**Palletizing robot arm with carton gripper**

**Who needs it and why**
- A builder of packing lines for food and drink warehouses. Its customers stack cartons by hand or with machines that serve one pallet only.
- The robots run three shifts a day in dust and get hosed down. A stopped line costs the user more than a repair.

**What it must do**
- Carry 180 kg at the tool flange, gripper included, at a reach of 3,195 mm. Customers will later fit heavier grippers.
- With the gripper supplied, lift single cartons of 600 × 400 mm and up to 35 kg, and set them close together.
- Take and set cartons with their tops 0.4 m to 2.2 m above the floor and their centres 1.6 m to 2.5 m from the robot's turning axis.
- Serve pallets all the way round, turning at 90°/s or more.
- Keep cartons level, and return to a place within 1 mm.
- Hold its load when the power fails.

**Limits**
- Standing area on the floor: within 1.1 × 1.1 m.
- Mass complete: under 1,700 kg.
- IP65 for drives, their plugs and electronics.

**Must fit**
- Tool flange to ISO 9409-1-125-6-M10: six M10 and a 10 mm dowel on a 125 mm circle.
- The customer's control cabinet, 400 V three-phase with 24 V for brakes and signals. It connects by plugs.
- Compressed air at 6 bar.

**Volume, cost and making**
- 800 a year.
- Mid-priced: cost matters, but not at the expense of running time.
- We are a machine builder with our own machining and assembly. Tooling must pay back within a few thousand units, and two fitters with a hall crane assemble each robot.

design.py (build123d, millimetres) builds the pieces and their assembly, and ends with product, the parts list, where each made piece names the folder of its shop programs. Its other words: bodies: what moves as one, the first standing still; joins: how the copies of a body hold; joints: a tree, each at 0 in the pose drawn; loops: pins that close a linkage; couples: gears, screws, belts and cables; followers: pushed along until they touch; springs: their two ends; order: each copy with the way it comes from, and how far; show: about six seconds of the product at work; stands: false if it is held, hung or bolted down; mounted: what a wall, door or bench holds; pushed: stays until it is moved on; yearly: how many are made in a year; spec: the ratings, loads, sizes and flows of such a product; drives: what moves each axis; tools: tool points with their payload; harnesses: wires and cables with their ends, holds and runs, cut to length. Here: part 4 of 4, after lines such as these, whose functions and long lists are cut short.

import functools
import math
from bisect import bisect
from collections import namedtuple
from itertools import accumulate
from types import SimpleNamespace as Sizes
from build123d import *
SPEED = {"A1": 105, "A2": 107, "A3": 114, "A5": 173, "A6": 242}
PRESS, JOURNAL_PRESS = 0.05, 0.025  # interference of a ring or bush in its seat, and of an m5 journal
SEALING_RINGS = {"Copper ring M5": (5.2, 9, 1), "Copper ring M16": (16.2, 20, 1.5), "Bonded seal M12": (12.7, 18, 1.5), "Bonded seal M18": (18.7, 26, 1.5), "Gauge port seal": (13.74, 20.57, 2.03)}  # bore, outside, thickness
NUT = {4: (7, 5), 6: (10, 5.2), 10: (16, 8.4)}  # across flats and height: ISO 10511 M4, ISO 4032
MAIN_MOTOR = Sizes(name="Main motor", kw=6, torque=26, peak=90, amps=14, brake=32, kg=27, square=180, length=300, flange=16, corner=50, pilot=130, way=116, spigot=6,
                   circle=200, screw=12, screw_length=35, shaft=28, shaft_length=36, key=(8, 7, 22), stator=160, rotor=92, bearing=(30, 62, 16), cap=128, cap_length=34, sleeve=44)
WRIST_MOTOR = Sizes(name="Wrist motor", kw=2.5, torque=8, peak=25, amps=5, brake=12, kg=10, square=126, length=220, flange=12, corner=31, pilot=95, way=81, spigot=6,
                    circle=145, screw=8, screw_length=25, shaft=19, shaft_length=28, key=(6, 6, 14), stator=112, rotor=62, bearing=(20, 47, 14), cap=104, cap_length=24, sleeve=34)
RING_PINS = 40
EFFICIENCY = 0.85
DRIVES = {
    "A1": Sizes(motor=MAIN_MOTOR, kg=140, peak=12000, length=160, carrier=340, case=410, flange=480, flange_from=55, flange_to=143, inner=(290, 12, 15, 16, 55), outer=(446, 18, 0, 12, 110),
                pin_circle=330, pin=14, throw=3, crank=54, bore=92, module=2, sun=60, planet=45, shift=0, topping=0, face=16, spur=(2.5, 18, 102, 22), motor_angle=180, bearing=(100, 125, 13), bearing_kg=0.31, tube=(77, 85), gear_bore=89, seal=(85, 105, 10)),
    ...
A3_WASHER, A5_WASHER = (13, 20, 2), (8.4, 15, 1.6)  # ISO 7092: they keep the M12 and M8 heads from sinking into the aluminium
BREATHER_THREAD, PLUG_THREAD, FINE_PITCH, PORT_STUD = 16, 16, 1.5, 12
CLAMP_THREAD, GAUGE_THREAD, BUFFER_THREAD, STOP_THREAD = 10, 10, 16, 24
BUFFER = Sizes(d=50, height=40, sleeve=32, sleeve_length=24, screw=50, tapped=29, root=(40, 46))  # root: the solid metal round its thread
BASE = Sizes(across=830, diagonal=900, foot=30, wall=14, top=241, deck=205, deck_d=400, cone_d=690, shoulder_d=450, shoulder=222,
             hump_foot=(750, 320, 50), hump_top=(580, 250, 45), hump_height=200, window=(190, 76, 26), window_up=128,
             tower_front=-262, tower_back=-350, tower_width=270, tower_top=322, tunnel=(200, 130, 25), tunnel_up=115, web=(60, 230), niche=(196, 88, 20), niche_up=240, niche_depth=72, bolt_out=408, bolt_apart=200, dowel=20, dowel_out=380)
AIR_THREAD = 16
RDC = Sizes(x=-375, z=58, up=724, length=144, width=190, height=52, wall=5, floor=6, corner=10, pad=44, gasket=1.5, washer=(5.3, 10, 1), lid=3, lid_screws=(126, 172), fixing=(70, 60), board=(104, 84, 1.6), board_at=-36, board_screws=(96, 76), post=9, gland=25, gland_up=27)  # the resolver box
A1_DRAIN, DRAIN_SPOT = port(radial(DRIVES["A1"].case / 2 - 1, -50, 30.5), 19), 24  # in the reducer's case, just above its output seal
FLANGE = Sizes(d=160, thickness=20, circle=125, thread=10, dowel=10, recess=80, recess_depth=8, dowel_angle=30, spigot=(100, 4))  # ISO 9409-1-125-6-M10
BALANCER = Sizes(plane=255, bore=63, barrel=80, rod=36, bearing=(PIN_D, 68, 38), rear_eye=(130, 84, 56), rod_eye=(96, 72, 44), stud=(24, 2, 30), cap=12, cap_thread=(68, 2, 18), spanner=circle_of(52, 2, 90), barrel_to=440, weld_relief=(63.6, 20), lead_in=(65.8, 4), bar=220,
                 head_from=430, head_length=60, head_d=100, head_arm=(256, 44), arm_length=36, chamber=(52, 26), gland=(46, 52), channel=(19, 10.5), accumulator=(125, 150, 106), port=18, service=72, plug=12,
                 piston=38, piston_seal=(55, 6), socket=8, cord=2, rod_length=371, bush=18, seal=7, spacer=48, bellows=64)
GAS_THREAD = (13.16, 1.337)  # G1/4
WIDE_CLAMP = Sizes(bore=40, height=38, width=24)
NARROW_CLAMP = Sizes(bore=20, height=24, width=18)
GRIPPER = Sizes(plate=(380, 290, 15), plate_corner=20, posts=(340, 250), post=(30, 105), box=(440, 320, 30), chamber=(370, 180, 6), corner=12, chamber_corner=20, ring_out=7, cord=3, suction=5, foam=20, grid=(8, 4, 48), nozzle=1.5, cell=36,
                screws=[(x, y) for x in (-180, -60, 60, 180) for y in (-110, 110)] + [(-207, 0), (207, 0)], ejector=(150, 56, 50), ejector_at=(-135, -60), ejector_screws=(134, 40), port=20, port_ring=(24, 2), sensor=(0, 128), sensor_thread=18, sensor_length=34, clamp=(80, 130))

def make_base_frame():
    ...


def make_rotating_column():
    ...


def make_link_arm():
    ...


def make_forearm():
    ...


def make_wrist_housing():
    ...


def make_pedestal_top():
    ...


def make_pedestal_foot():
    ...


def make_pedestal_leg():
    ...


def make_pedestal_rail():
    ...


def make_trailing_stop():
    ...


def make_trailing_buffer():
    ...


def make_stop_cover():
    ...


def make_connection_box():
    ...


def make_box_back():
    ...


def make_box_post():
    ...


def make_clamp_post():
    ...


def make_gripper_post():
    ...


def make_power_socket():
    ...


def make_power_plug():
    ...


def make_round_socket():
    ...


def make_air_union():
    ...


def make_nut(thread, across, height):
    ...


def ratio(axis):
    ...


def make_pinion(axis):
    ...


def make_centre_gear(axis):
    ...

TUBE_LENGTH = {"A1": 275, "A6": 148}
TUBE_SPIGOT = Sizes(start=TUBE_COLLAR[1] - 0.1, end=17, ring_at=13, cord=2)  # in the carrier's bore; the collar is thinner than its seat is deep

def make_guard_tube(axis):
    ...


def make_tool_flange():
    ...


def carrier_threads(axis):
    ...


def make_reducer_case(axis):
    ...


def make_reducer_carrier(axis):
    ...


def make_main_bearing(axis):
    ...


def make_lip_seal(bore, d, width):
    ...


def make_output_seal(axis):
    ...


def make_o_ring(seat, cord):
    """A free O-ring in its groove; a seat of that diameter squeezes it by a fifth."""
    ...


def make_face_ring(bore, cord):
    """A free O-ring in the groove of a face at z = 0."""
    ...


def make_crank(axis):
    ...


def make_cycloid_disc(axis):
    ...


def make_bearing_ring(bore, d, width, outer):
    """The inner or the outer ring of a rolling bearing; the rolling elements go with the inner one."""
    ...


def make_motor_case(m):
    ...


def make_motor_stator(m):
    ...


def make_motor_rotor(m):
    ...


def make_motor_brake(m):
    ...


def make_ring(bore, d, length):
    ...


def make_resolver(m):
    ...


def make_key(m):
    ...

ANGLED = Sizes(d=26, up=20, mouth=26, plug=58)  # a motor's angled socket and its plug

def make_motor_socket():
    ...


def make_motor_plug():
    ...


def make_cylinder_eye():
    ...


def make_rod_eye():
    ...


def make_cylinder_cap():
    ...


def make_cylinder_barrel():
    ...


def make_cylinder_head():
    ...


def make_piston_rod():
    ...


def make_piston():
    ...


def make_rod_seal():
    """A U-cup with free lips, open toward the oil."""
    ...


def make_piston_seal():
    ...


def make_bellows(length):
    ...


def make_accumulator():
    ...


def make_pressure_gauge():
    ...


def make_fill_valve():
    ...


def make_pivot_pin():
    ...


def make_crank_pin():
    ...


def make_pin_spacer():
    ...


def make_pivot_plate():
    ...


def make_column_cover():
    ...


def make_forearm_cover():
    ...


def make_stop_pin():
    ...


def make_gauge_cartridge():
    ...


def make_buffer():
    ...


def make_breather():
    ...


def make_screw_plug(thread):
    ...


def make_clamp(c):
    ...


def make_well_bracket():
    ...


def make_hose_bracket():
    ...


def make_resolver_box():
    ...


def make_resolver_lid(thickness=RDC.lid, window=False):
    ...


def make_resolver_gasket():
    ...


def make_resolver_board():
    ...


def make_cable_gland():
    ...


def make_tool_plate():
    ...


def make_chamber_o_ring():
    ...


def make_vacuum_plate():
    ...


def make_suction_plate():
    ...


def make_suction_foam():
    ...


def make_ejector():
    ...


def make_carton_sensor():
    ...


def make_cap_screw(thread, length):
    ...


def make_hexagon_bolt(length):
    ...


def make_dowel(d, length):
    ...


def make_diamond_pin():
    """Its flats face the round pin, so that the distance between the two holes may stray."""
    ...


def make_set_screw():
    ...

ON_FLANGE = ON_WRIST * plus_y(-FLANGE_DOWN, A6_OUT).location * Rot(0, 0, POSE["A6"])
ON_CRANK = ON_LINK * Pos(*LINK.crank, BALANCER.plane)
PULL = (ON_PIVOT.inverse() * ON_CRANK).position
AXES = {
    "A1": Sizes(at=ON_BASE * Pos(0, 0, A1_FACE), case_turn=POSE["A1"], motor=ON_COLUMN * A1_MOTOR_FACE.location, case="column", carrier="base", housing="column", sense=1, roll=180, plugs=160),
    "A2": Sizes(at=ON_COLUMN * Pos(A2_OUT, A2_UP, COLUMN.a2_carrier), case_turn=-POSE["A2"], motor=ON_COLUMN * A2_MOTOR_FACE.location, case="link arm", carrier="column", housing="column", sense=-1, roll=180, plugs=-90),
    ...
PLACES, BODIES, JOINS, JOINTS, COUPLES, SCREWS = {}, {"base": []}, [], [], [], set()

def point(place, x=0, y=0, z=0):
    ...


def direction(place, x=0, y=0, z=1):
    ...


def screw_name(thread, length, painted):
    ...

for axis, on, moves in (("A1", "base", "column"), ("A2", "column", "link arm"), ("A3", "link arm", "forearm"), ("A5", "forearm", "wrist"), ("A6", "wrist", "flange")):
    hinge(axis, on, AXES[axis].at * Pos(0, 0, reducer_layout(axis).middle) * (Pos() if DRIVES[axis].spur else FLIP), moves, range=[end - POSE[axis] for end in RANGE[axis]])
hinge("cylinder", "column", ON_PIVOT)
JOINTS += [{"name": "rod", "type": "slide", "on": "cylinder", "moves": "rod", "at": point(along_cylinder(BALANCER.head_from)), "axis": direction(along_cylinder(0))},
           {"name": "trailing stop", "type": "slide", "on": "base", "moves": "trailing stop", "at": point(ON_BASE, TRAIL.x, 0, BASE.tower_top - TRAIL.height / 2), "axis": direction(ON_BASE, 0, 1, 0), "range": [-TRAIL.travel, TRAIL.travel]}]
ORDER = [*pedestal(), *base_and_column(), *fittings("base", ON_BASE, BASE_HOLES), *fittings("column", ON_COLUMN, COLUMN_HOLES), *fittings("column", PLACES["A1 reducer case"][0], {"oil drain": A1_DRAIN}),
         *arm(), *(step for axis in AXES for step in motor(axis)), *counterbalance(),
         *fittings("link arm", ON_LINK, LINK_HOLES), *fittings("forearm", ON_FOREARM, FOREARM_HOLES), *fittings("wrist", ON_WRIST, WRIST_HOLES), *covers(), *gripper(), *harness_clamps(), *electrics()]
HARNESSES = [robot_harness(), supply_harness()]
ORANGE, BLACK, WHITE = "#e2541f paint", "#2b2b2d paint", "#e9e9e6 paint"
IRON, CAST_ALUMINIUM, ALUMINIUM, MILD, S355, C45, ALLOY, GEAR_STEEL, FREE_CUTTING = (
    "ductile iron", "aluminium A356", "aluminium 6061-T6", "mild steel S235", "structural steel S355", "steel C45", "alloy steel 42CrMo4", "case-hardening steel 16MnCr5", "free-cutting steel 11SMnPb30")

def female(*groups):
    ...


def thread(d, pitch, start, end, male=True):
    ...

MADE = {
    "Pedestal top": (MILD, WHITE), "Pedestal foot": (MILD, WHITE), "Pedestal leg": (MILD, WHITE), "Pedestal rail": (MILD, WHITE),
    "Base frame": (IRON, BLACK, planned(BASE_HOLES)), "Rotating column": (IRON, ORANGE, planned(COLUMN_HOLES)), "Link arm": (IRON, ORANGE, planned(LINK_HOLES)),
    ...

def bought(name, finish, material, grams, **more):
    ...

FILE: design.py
def reducer_pieces(axis):
    d = DRIVES[axis]
    name = f"{'hollow ' * bool(d.spur)}two-stage cycloidal reducer {d.flange} x {d.length}, {RING_PINS} pins, {d.peak} N m peak, with main bearings and seals"
    parts = (("reducer case", ORANGE, IRON, 0.35), ("reducer carrier", "steel", IRON, 0.33), ("main bearing", "chrome", "bearing steel 100Cr6", 0.03), ("crank", "steel", GEAR_STEEL, 0.025), ("cycloid disc", "blackened steel", "bearing steel 100Cr6", 0.09),
             *((f"centre bearing {ring} ring", "chrome", "bearing steel 100Cr6", d.bearing_kg / 2 / d.kg) for ring in ("inner", "outer") if d.spur),
             ("output seal", "black rubber", "rubber NBR", 0.003), ("case O-ring", "black rubber", "rubber NBR", 0.0002), ("carrier O-ring", "black rubber", "rubber NBR", 0.0001))
    pieces = {f"{axis} {part}": bought(name, finish, material, 1000 * d.kg * share) for part, finish, material, share in parts if f"{axis} {part}" in PLACES}
    pieces[f"{axis} reducer carrier"]["threads"] = female(carrier_threads(axis))
    if axis == "A1":
        pieces["A1 reducer case"]["threads"] = female(A1_DRAIN)
    return pieces


def motor_pieces(m):
    name = f"AC servo motor {m.square} square, {m.kw} kW, 400 V, {m.amps} A, {m.torque} N m, {m.peak} N m peak, 4500 rpm at most, with {m.brake} N m spring brake 24 V and resolver"
    parts = (("case", "#1b1b1d paint", CAST_ALUMINIUM, 0.24), ("stator", "copper", "electrical steel M270-35A", 0.36), ("rotor", "steel", C45, 0.24), ("brake", "zinc steel", C45, 0.13), ("resolver", "copper", "copper", 0.008),
             ("bearing", "chrome", "bearing steel 100Cr6", 0.008), ("socket", "#1b1b1d paint", "zinc", 0.003), ("shaft seal", "black rubber", "rubber FKM", 0.0005), ("O-ring", "black rubber", "rubber NBR", 0.0001))
    pieces = {f"{m.name} {part}": bought(name, finish, material, 1000 * m.kg * share) for part, finish, material, share in parts}
    pieces[f"{m.name} socket"]["threads"] = [{"male": True, "d": 23, "pitch": 1, "from": [ANGLED.mouth, 0, ANGLED.up], "to": [ANGLED.mouth + 10, 0, ANGLED.up]}]
    return {**pieces, f"{m.name} key": bought("parallel key DIN 6885 A {} x {} x {}".format(*m.key), "steel", C45, math.prod(m.key) * 0.0075)}


HEAVY_DUTY = "heavy-duty connector size 24 B, 500 V, bulkhead housing with modular crimp insert, 40 A power contacts, and latched hood"
STOP_BUFFER = "polyurethane stop buffer 50 x 40, bonded to a steel sleeve"
BOUGHT = {
    **{name: piece for axis in DRIVES for name, piece in reducer_pieces(axis).items()}, **motor_pieces(MAIN_MOTOR), **motor_pieces(WRIST_MOTOR),
    **{f"{piece} {ring} ring": bought(name, "chrome", "bearing steel 100Cr6", grams / 2) for ring in ("inner", "outer") for piece, name, grams in (
        ("A1 gear bearing", "ball bearing 61820, 100 x 125 x 13", 1000 * DRIVES["A1"].bearing_kg), ("A6 gear bearing", "ball bearing 61815, 75 x 95 x 10", 1000 * DRIVES["A6"].bearing_kg),
        ("Eye bearing", "sealed double-row roller bearing NNF 5008, 40 x 68 x 38", 560))},
    **{f"{axis} tube seal": bought("rotary shaft seal {} x {} x {}, type A, NBR".format(*DRIVES[axis].seal), "black rubber", "rubber NBR", 35) for axis in TUBE_LENGTH},
    "Rod seal": bought("hydraulic rod seal 36 x 46 x 7, polyurethane u-cup, 400 bar", "blue plastic", "TPU", 5), "Piston seal": bought("hydraulic piston seal 63 x 55 x 5, 400 bar", "blue plastic", "rubber NBR", 5),
    "Rod bush": bought("bronze bush 36 x 46 x 18", "bronze", "phosphor bronze", 100), "Rod bellows": bought("rod bellows 38 x 64, 25 to 320 long, with clamped cuffs 36 and 80", "black rubber", "rubber CR", 60),
    "Accumulator": bought("diaphragm accumulator 0.75 l, 330 bar, nitrogen, M18x1.5", BLACK, C45, 4000, threads=thread(BALANCER.port, FINE_PITCH, 0, -PORT_STUD)),
    "Pressure gauge": bought("pressure gauge 50, 400 bar, G1/4 at the back", "stainless steel", "stainless steel 304", 120, threads=thread(*GAS_THREAD, 0, -PORT_STUD)),
    "Fill valve": bought("oil fill valve G1/4 with rupture disc, 280 bar", "zinc steel", C45, 60, threads=thread(*GAS_THREAD, 0, -PORT_STUD)),
    "Channel plug": bought("screw plug DIN908 M12x1.5, steel, hexagon socket 6", "zinc steel", MILD, 13, threads=thread(BALANCER.plug, FINE_PITCH, 0, -PORT_STUD)),
    "Oil plug": bought("screw plug DIN908 M16x1.5, steel, hexagon socket 8", "zinc steel", MILD, 22, threads=thread(PLUG_THREAD, FINE_PITCH, 0, -PORT_STUD)),
    "Breather": bought("gear case breather M16x1.5, brass stem with a plastic cap", "white plastic", "PA6", 60, threads=thread(BREATHER_THREAD, FINE_PITCH, 0, -PORT_STUD)),
    "Buffer": bought(STOP_BUFFER, "#e8895f plastic", "TPU", 60), "Buffer sleeve": bought(STOP_BUFFER, "zinc steel", MILD, 150),
    "Wide clamp": bought(f"two-piece lined hose clamp {WIDE_CLAMP.bore} with M10 stud", "black plastic", "PA6-GF30", 70, threads=thread(CLAMP_THREAD, 1.5, 0, -12)),
    "Narrow clamp": bought(f"two-piece lined hose clamp {NARROW_CLAMP.bore} with M10 stud", "black plastic", "PA6-GF30", 35, threads=thread(CLAMP_THREAD, 1.5, 0, -12)),
    "Cable gland": bought("cable gland M25x1.5 with a split insert for six cables", "nickel", "brass C360", 60, threads=thread(RDC.gland, FINE_PITCH, 0, -9)),
    "Motor plug": bought("M23 cable plug, 630 V, with keyed insert", "nickel", "zinc", 110, threads=thread(23, 1, 0, 10, False)),
    "Power socket": bought(HEAVY_DUTY, "#a9abab paint", "aluminium A380", 420), "Power plug": bought(HEAVY_DUTY, "#a9abab paint", "aluminium A380", 560),
    "Round socket": bought("M23 flange socket, 12 pins", "nickel", "zinc", 55),
    "Air union": bought("bulkhead push-in union for 8 mm hose, M16x1", "nickel", "brass C360", 45, threads=thread(AIR_THREAD, 1, 0, -20)),
    "Air union nut": bought("panel nut M16x1", "nickel", "brass C360", 6, threads=thread(AIR_THREAD, 1, 0, 5, False)),
    "Ejector": bought("multi-stage vacuum ejector, 350 l/min, with normally open solenoid valve 24 V 2 W, vacuum switch and silencer", "#2f3f8c plastic", "PA6-GF30", 750),
    "Carton sensor": bought("diffuse photoelectric sensor M18x1, 24 V", "nickel", "brass C360", 60, threads=thread(GRIPPER.sensor_thread, 1, 0, -GRIPPER.sensor_length)),
    **{name: bought("{} {} x {} x {}".format("flat copper sealing ring DIN 7603" if "Copper" in name else "bonded seal, nitrile, 400 bar,", *size), *(("copper", "copper") if "Copper" in name else ("zinc steel", MILD)), 0.0067 * (size[1] ** 2 - size[0] ** 2) * size[2])
       for name, size in SEALING_RINGS.items()},
    **{f"{name} O-ring": bought(f"O-ring {size}, NBR", "black rubber", "rubber NBR", grams) for name, size, grams in (("A1 tube", "88 x 2", 1), ("A6 tube", "66 x 2", 1), ("Piston", "32 x 2", 1), ("Chamber", "350 x 3", 10), ("Ejector", "24 x 2", 1))},
    "Carrier washer": bought("hardened washer ISO 7092, 13 x 20 x 2", "blackened steel", C45, 3), "Wrist washer": bought("hardened washer ISO 7092, 8.4 x 15 x 1.6", "blackened steel", C45, 1.5),
    "Diamond pin": bought("flat-sided dowel pin 20 x 35 with p6 shank, hardened and ground", "steel", C45, 65),
    "Nut M4": {"bought": "ISO10511 M4"}, "Nut M6": {"bought": "ISO4032 M6"}, "Nut M10": {"bought": "ISO4032 M10"}, "Lid washer": {"bought": "ISO7089 M5"},
    "Base bolt": {"bought": "ISO4017 M24x60"}, "Base washer": {"bought": "ISO7089 M24"}, "Base dowel": {"bought": "ISO2338 20x35"}, "Flange dowel": {"bought": "ISO2338 10x18"}, "Set screw": {"bought": "ISO4026 M6x6"},
    **{screw_name(d, length, painted): {"bought": f"ISO4762 M{d}x{length}", "finish": ORANGE if painted else "blackened steel"} for d, length, painted in sorted(SCREWS)},
}
BELLOWS_LENGTH = PULL.length - BALANCER.rod_eye[1] - BALANCER.head_from - BALANCER.head_length


def copies(piece, shape):
    return [place * shape for place in PLACES[piece]]


if __name__ == "__main__":
    assembly = Compound(children=[
        *copies("Pedestal foot", make_pedestal_foot()),  # Pedestal foot
        *copies("Pedestal leg", make_pedestal_leg()),  # Pedestal leg
        *copies("Pedestal rail", make_pedestal_rail()),  # Pedestal rail
        *copies("Pedestal top", make_pedestal_top()),  # Pedestal top
        *copies("Base dowel", make_dowel(BASE.dowel, 35)),  # Base dowel
        *copies("Diamond pin", make_diamond_pin()),  # Diamond pin
        *copies("Rotating column", make_rotating_column()),  # Rotating column
        *copies("A1 tube seal", make_lip_seal(*DRIVES["A1"].seal)),  # A1 tube seal
        *copies("A1 centre gear", make_centre_gear("A1")),  # A1 centre gear
        *copies("A1 gear bearing inner ring", make_bearing_ring(*DRIVES["A1"].bearing, outer=False)),  # A1 gear bearing inner ring
        *copies("A1 gear bearing outer ring", make_bearing_ring(*DRIVES["A1"].bearing, outer=True)),  # A1 gear bearing outer ring
        *copies("A1 reducer case", make_reducer_case("A1")),  # A1 reducer case
        *copies("A1 reducer carrier", make_reducer_carrier("A1")),  # A1 reducer carrier
        *copies("A1 output seal", make_output_seal("A1")),  # A1 output seal
        *copies("A1 case O-ring", make_o_ring(DRIVES["A1"].case, 3)),  # A1 case O-ring
        *copies("A1 main bearing", make_main_bearing("A1")),  # A1 main bearing
        *copies("A1 centre bearing inner ring", make_bearing_ring(*DRIVES["A1"].bearing, outer=False)),  # A1 centre bearing inner ring
        *copies("A1 centre bearing outer ring", make_bearing_ring(*DRIVES["A1"].bearing, outer=True)),  # A1 centre bearing outer ring
        *copies("A1 cycloid disc", make_cycloid_disc("A1")),  # A1 cycloid disc
        *copies("A1 crank", make_crank("A1")),  # A1 crank
        *copies("Painted screw M12x110", make_cap_screw(12, 110)),  # Painted screw M12x110
        *copies("A1 guard tube", make_guard_tube("A1")),  # A1 guard tube
        *copies("A1 tube O-ring", make_o_ring(DRIVES["A1"].bore, TUBE_SPIGOT.cord)),  # A1 tube O-ring
        *copies("Base frame", make_base_frame()),  # Base frame
        *copies("Screw M16x55", make_cap_screw(16, 55)),  # Screw M16x55
        *copies("Wide clamp", make_clamp(WIDE_CLAMP)),  # Wide clamp
        *copies("Base washer", make_ring(25, 44, 4)),  # Base washer
        *copies("Base bolt", make_hexagon_bolt(60)),  # Base bolt
        *copies("Trailing buffer", make_trailing_buffer()),  # Trailing buffer
        *copies("Trailing stop", make_trailing_stop()),  # Trailing stop
        *copies("Stop cover", make_stop_cover()),  # Stop cover
        *copies("Screw M8x20", make_cap_screw(8, 20)),  # Screw M8x20
        *copies("Gauge cartridge", make_gauge_cartridge()),  # Gauge cartridge
        *copies("Copper ring M16", make_ring(*SEALING_RINGS["Copper ring M16"])),  # Copper ring M16
        *copies("Oil plug", make_screw_plug(PLUG_THREAD)),  # Oil plug
        *copies("Breather", make_breather()),  # Breather
        *copies("Link arm", make_link_arm()),  # Link arm
        *copies("A2 reducer case", make_reducer_case("A2")),  # A2 reducer case
        *copies("A2 reducer carrier", make_reducer_carrier("A2")),  # A2 reducer carrier
        *copies("A2 output seal", make_output_seal("A2")),  # A2 output seal
        *copies("A2 case O-ring", make_o_ring(DRIVES["A2"].case, 3)),  # A2 case O-ring
        *copies("A2 main bearing", make_main_bearing("A2")),  # A2 main bearing
        *copies("A2 carrier O-ring", make_face_ring(*DRIVES["A2"].face_ring)),  # A2 carrier O-ring
        *copies("A2 cycloid disc", make_cycloid_disc("A2")),  # A2 cycloid disc
        *copies("A2 crank", make_crank("A2")),  # A2 crank
        *copies("Painted screw M12x45", make_cap_screw(12, 45)),  # Painted screw M12x45
        *copies("A3 reducer case", make_reducer_case("A3")),  # A3 reducer case
        *copies("A3 reducer carrier", make_reducer_carrier("A3")),  # A3 reducer carrier
        *copies("A3 output seal", make_output_seal("A3")),  # A3 output seal
        *copies("A3 case O-ring", make_o_ring(DRIVES["A3"].case, 3)),  # A3 case O-ring
        *copies("A3 main bearing", make_main_bearing("A3")),  # A3 main bearing
        *copies("A3 carrier O-ring", make_face_ring(*DRIVES["A3"].face_ring)),  # A3 carrier O-ring
        *copies("A3 cycloid disc", make_cycloid_disc("A3")),  # A3 cycloid disc
        *copies("A3 crank", make_crank("A3")),  # A3 crank
        *copies("Painted screw M10x40", make_cap_screw(10, 40)),  # Painted screw M10x40
        *copies("Stop pin", make_stop_pin()),  # Stop pin
        *copies("Forearm", make_forearm()),  # Forearm
        *copies("A5 reducer case", make_reducer_case("A5")),  # A5 reducer case
        *copies("A5 reducer carrier", make_reducer_carrier("A5")),  # A5 reducer carrier
        *copies("A5 output seal", make_output_seal("A5")),  # A5 output seal
        *copies("A5 case O-ring", make_o_ring(DRIVES["A5"].case, 3)),  # A5 case O-ring
        *copies("A5 main bearing", make_main_bearing("A5")),  # A5 main bearing
        *copies("A5 carrier O-ring", make_face_ring(*DRIVES["A5"].face_ring)),  # A5 carrier O-ring
        *copies("A5 cycloid disc", make_cycloid_disc("A5")),  # A5 cycloid disc
        *copies("A5 crank", make_crank("A5")),  # A5 crank
        *copies("Painted screw M8x30", make_cap_screw(8, 30)),  # Painted screw M8x30
        *copies("Buffer", make_buffer()),  # Buffer
        *copies("Buffer sleeve", make_ring(BUFFER_THREAD + 1, BUFFER.sleeve, BUFFER.sleeve_length)),  # Buffer sleeve
        *copies("Screw M16x50", make_cap_screw(16, 50)),  # Screw M16x50
        *copies("Screw M12x45", make_cap_screw(12, 45)),  # Screw M12x45
        *copies("Wrist housing", make_wrist_housing()),  # Wrist housing
        *copies("A6 tube seal", make_lip_seal(*DRIVES["A6"].seal)),  # A6 tube seal
        *copies("A6 centre gear", make_centre_gear("A6")),  # A6 centre gear
        *copies("A6 gear bearing inner ring", make_bearing_ring(*DRIVES["A6"].bearing, outer=False)),  # A6 gear bearing inner ring
        *copies("A6 gear bearing outer ring", make_bearing_ring(*DRIVES["A6"].bearing, outer=True)),  # A6 gear bearing outer ring
        *copies("A6 reducer case", make_reducer_case("A6")),  # A6 reducer case
        *copies("A6 reducer carrier", make_reducer_carrier("A6")),  # A6 reducer carrier
        *copies("A6 output seal", make_output_seal("A6")),  # A6 output seal
        *copies("A6 case O-ring", make_o_ring(DRIVES["A6"].case, 3)),  # A6 case O-ring
        *copies("A6 main bearing", make_main_bearing("A6")),  # A6 main bearing
        *copies("A6 centre bearing inner ring", make_bearing_ring(*DRIVES["A6"].bearing, outer=False)),  # A6 centre bearing inner ring
        *copies("A6 centre bearing outer ring", make_bearing_ring(*DRIVES["A6"].bearing, outer=True)),  # A6 centre bearing outer ring
        *copies("A6 cycloid disc", make_cycloid_disc("A6")),  # A6 cycloid disc
        *copies("A6 crank", make_crank("A6")),  # A6 crank
        *copies("A6 guard tube", make_guard_tube("A6")),  # A6 guard tube
        *copies("A6 tube O-ring", make_o_ring(DRIVES["A6"].bore, TUBE_SPIGOT.cord)),  # A6 tube O-ring
        *copies("Tool flange", make_tool_flange()),  # Tool flange
        *copies("Screw M8x25", make_cap_screw(8, 25)),  # Screw M8x25
        *copies("Screw M12x40", make_cap_screw(12, 40)),  # Screw M12x40
        *copies("Carrier washer", make_ring(*A3_WASHER)),  # Carrier washer
        *copies("Wrist washer", make_ring(*A5_WASHER)),  # Wrist washer
        *copies("Screw M8x35", make_cap_screw(8, 35)),  # Screw M8x35
        *copies("Main motor case", make_motor_case(MAIN_MOTOR)),  # Main motor case
        *copies("Main motor stator", make_motor_stator(MAIN_MOTOR)),  # Main motor stator
        *copies("Main motor brake", make_motor_brake(MAIN_MOTOR)),  # Main motor brake
        *copies("Main motor resolver", make_resolver(MAIN_MOTOR)),  # Main motor resolver
        *copies("Main motor bearing", make_ring(*MAIN_MOTOR.bearing)),  # Main motor bearing
        *copies("Main motor shaft seal", make_lip_seal(MAIN_MOTOR.bearing[0], MAIN_MOTOR.bearing[0] + 12, 7)),  # Main motor shaft seal
        *copies("Main motor O-ring", make_o_ring(MAIN_MOTOR.pilot, 2)),  # Main motor O-ring
        *copies("Main motor socket", make_motor_socket()),  # Main motor socket
        *copies("Main motor rotor", make_motor_rotor(MAIN_MOTOR)),  # Main motor rotor
        *copies("Main motor key", make_key(MAIN_MOTOR)),  # Main motor key
        *copies("A1 pinion", make_pinion("A1")),  # A1 pinion
        *copies("Set screw", make_set_screw()),  # Set screw
        *copies("Screw M12x35", make_cap_screw(12, 35)),  # Screw M12x35
        *copies("A2 pinion", make_pinion("A2")),  # A2 pinion
        *copies("A3 pinion", make_pinion("A3")),  # A3 pinion
        *copies("Wrist motor case", make_motor_case(WRIST_MOTOR)),  # Wrist motor case
        *copies("Wrist motor stator", make_motor_stator(WRIST_MOTOR)),  # Wrist motor stator
        *copies("Wrist motor brake", make_motor_brake(WRIST_MOTOR)),  # Wrist motor brake
        *copies("Wrist motor resolver", make_resolver(WRIST_MOTOR)),  # Wrist motor resolver
        *copies("Wrist motor bearing", make_ring(*WRIST_MOTOR.bearing)),  # Wrist motor bearing
        *copies("Wrist motor shaft seal", make_lip_seal(WRIST_MOTOR.bearing[0], WRIST_MOTOR.bearing[0] + 12, 7)),  # Wrist motor shaft seal
        *copies("Wrist motor O-ring", make_o_ring(WRIST_MOTOR.pilot, 2)),  # Wrist motor O-ring
        *copies("Wrist motor socket", make_motor_socket()),  # Wrist motor socket
        *copies("Wrist motor rotor", make_motor_rotor(WRIST_MOTOR)),  # Wrist motor rotor
        *copies("Wrist motor key", make_key(WRIST_MOTOR)),  # Wrist motor key
        *copies("A5 pinion", make_pinion("A5")),  # A5 pinion
        *copies("A6 pinion", make_pinion("A6")),  # A6 pinion
        *copies("Cylinder head", make_cylinder_head()),  # Cylinder head
        *copies("Cylinder barrel", make_cylinder_barrel()),  # Cylinder barrel
        *copies("Rod seal", make_rod_seal()),  # Rod seal
        *copies("Rod bush", make_ring(BALANCER.rod, BALANCER.gland[0] + PRESS, BALANCER.bush)),  # Rod bush
        *copies("Piston rod", make_piston_rod()),  # Piston rod
        *copies("Piston O-ring", make_o_ring(BALANCER.rod, BALANCER.cord)),  # Piston O-ring
        *copies("Piston", make_piston()),  # Piston
        *copies("Piston seal", make_piston_seal()),  # Piston seal
        *copies("Rod bellows", make_bellows(BELLOWS_LENGTH)),  # Rod bellows
        *copies("Rod eye", make_rod_eye()),  # Rod eye
        *copies("Cylinder cap", make_cylinder_cap()),  # Cylinder cap
        *copies("Cylinder eye", make_cylinder_eye()),  # Cylinder eye
        *copies("Eye bearing inner ring", make_bearing_ring(*BALANCER.bearing, outer=False)),  # Eye bearing inner ring
        *copies("Eye bearing outer ring", make_bearing_ring(*BALANCER.bearing, outer=True)),  # Eye bearing outer ring
        *copies("Bonded seal M12", make_ring(*SEALING_RINGS["Bonded seal M12"])),  # Bonded seal M12
        *copies("Channel plug", make_screw_plug(BALANCER.plug)),  # Channel plug
        *copies("Bonded seal M18", make_ring(*SEALING_RINGS["Bonded seal M18"])),  # Bonded seal M18
        *copies("Accumulator", make_accumulator()),  # Accumulator
        *copies("Gauge port seal", make_ring(*SEALING_RINGS["Gauge port seal"])),  # Gauge port seal
        *copies("Pressure gauge", make_pressure_gauge()),  # Pressure gauge
        *copies("Fill valve", make_fill_valve()),  # Fill valve
        *copies("Pin spacer", make_pin_spacer()),  # Pin spacer
        *copies("Pivot pin", make_pivot_pin()),  # Pivot pin
        *copies("Pivot plate", make_pivot_plate()),  # Pivot plate
        *copies("Crank pin", make_crank_pin()),  # Crank pin
        *copies("Column cover", make_column_cover()),  # Column cover
        *copies("Screw M5x10", make_cap_screw(5, 10)),  # Screw M5x10
        *copies("Forearm cover", make_forearm_cover()),  # Forearm cover
        *copies("Vacuum plate", make_vacuum_plate()),  # Vacuum plate
        *copies("Chamber O-ring", make_chamber_o_ring()),  # Chamber O-ring
        *copies("Suction plate", make_suction_plate()),  # Suction plate
        *copies("Screw M5x16", make_cap_screw(5, 16)),  # Screw M5x16
        *copies("Suction foam", make_suction_foam()),  # Suction foam
        *copies("Ejector O-ring", make_face_ring(*GRIPPER.port_ring)),  # Ejector O-ring
        *copies("Ejector", make_ejector()),  # Ejector
        *copies("Carton sensor", make_carton_sensor()),  # Carton sensor
        *copies("Gripper post", make_gripper_post()),  # Gripper post
        *copies("Flange dowel", make_dowel(FLANGE.dowel, 18)),  # Flange dowel
        *copies("Tool plate", make_tool_plate()),  # Tool plate
        *copies("Screw M10x30", make_cap_screw(10, 30)),  # Screw M10x30
        *copies("Well bracket", make_well_bracket()),  # Well bracket
        *copies("Screw M10x16", make_cap_screw(10, 16)),  # Screw M10x16
        *copies("Nut M10", make_nut(10, *NUT[10])),  # Nut M10
        *copies("Clamp post", make_clamp_post()),  # Clamp post
        *copies("Narrow clamp", make_clamp(NARROW_CLAMP)),  # Narrow clamp
        *copies("Hose bracket", make_hose_bracket()),  # Hose bracket
        *copies("Screw M6x16", make_cap_screw(6, 16)),  # Screw M6x16
        *copies("Connection box", make_connection_box()),  # Connection box
        *copies("Power socket", make_power_socket()),  # Power socket
        *copies("Screw M4x12", make_cap_screw(4, 12)),  # Screw M4x12
        *copies("Nut M4", make_nut(4, *NUT[4])),  # Nut M4
        *copies("Nut M6", make_nut(6, *NUT[6])),  # Nut M6
        *copies("Round socket", make_round_socket()),  # Round socket
        *copies("Screw M3x6", make_cap_screw(3, 6)),  # Screw M3x6
        *copies("Air union", make_air_union()),  # Air union
        *copies("Air union nut", make_nut(AIR_THREAD, 19, 5)),  # Air union nut
        *copies("Motor plug", make_motor_plug()),  # Motor plug
        *copies("Resolver box", make_resolver_box()),  # Resolver box
        *copies("Copper ring M5", make_ring(*SEALING_RINGS["Copper ring M5"])),  # Copper ring M5
        *copies("Resolver board", make_resolver_board()),  # Resolver board
        *copies("Cable gland", make_cable_gland()),  # Cable gland
        *copies("Screw M6x12", make_cap_screw(6, 12)),  # Screw M6x12
        *copies("Box back", make_box_back()),  # Box back
        *copies("Box post", make_box_post()),  # Box post
        *copies("Power plug", make_power_plug()),  # Power plug
        *copies("Resolver gasket", make_resolver_gasket()),  # Resolver gasket
        *copies("Lid washer", make_ring(*RDC.washer)),  # Lid washer
        *copies("Resolver lid", make_resolver_lid()),  # Resolver lid
        *copies("Screw M5x12", make_cap_screw(5, 12)),  # Screw M5x12
    ])

LEVEL = [(0, 0, 0, 0), (0, 5, -3, 0), (0, -22, -22, 0), (110, -30, -45, -90), (150, 22, -72, -270), (150, 30, -66, -270), (60, -40, -30, -90), (-45, -20, -20, 90), (0, 0, 0, 0)]
product = {
    "name": "Five-axis palletizing robot, 180 kg, 3,195 mm",
    "yearly": 800,
    "pieces": {**{name: {"folder": name.lower().replace(" ", "_"), **dict(zip(("material", "finish", "threads"), entry))} for name, entry in MADE.items()}, **BOUGHT},
    "bodies": BODIES,
    "joins": JOINS,
    "joints": JOINTS,
    "couples": COUPLES,
    "loops": [{"between": ["rod", "link arm"], "at": point(ON_CRANK), "axis": direction(ON_CRANK)}],
    # Past 174 degrees either way the lug pushes the slider ahead of it; the slider meets its buffer just beyond 185.
    "followers": [{"joint": "trailing stop", "between": ["Trailing stop-1", "A1 reducer case-1"], "pushed": True}],
    # The bellows only follows the rod; the spring between these two bodies is the accumulators' gas, which draws the rod in with 22 to 46 kN
    "springs": [{"copy": "Rod bellows-1", "from": ["cylinder", point(PLACES["Rod bellows"][0])], "to": ["rod", point(PLACES["Rod bellows"][0], z=BELLOWS_LENGTH)]}],
    # Weight and payload ask 10.5 kN m of A2 at full reach, of which the counterbalance carries 7.1; 4.3 of A3; 0.8 of A5. The peaks are the reducers'.
    "drives": [{"joint": axis, "by": AXES[axis].by, "rated": round(d.motor.torque * ratio(axis) * EFFICIENCY, -1), "peak": d.peak, "speed": SPEED[axis], "brake": True} for axis, d in DRIVES.items()],
    "tools": [{"on": "Tool flange-1", "at": point(ON_FLANGE), "payload_kg": 180}],
    "harnesses": HARNESSES,
    "order": ORDER,
    "show": [{"move": {"A1": a1, "A2": a2, "A3": a3, "A5": -a2 - a3, "A6": a6}, "seconds": seconds} for (a1, a2, a3, a6), seconds in zip(LEVEL[1:], (0.4, 0.6, 1.2, 0.9, 0.4, 1.1, 1.2, 0.7))],
    "stands": False,  # four M24 floor anchors hold each foot, inside the cell's fence
    "mounted": [f"Pedestal foot-{n}" for n in range(1, 5)],
    # IP65 holds for gear cases, motors, plugs and resolver box; the connection box is a guard that is open to the hollow base
    "spec": {"grams": 1093000 + 415000 + 15000, "ip": 65, "loads": [{"in": "Cylinder barrel-1", "bar": BALANCER.bar}]},
}
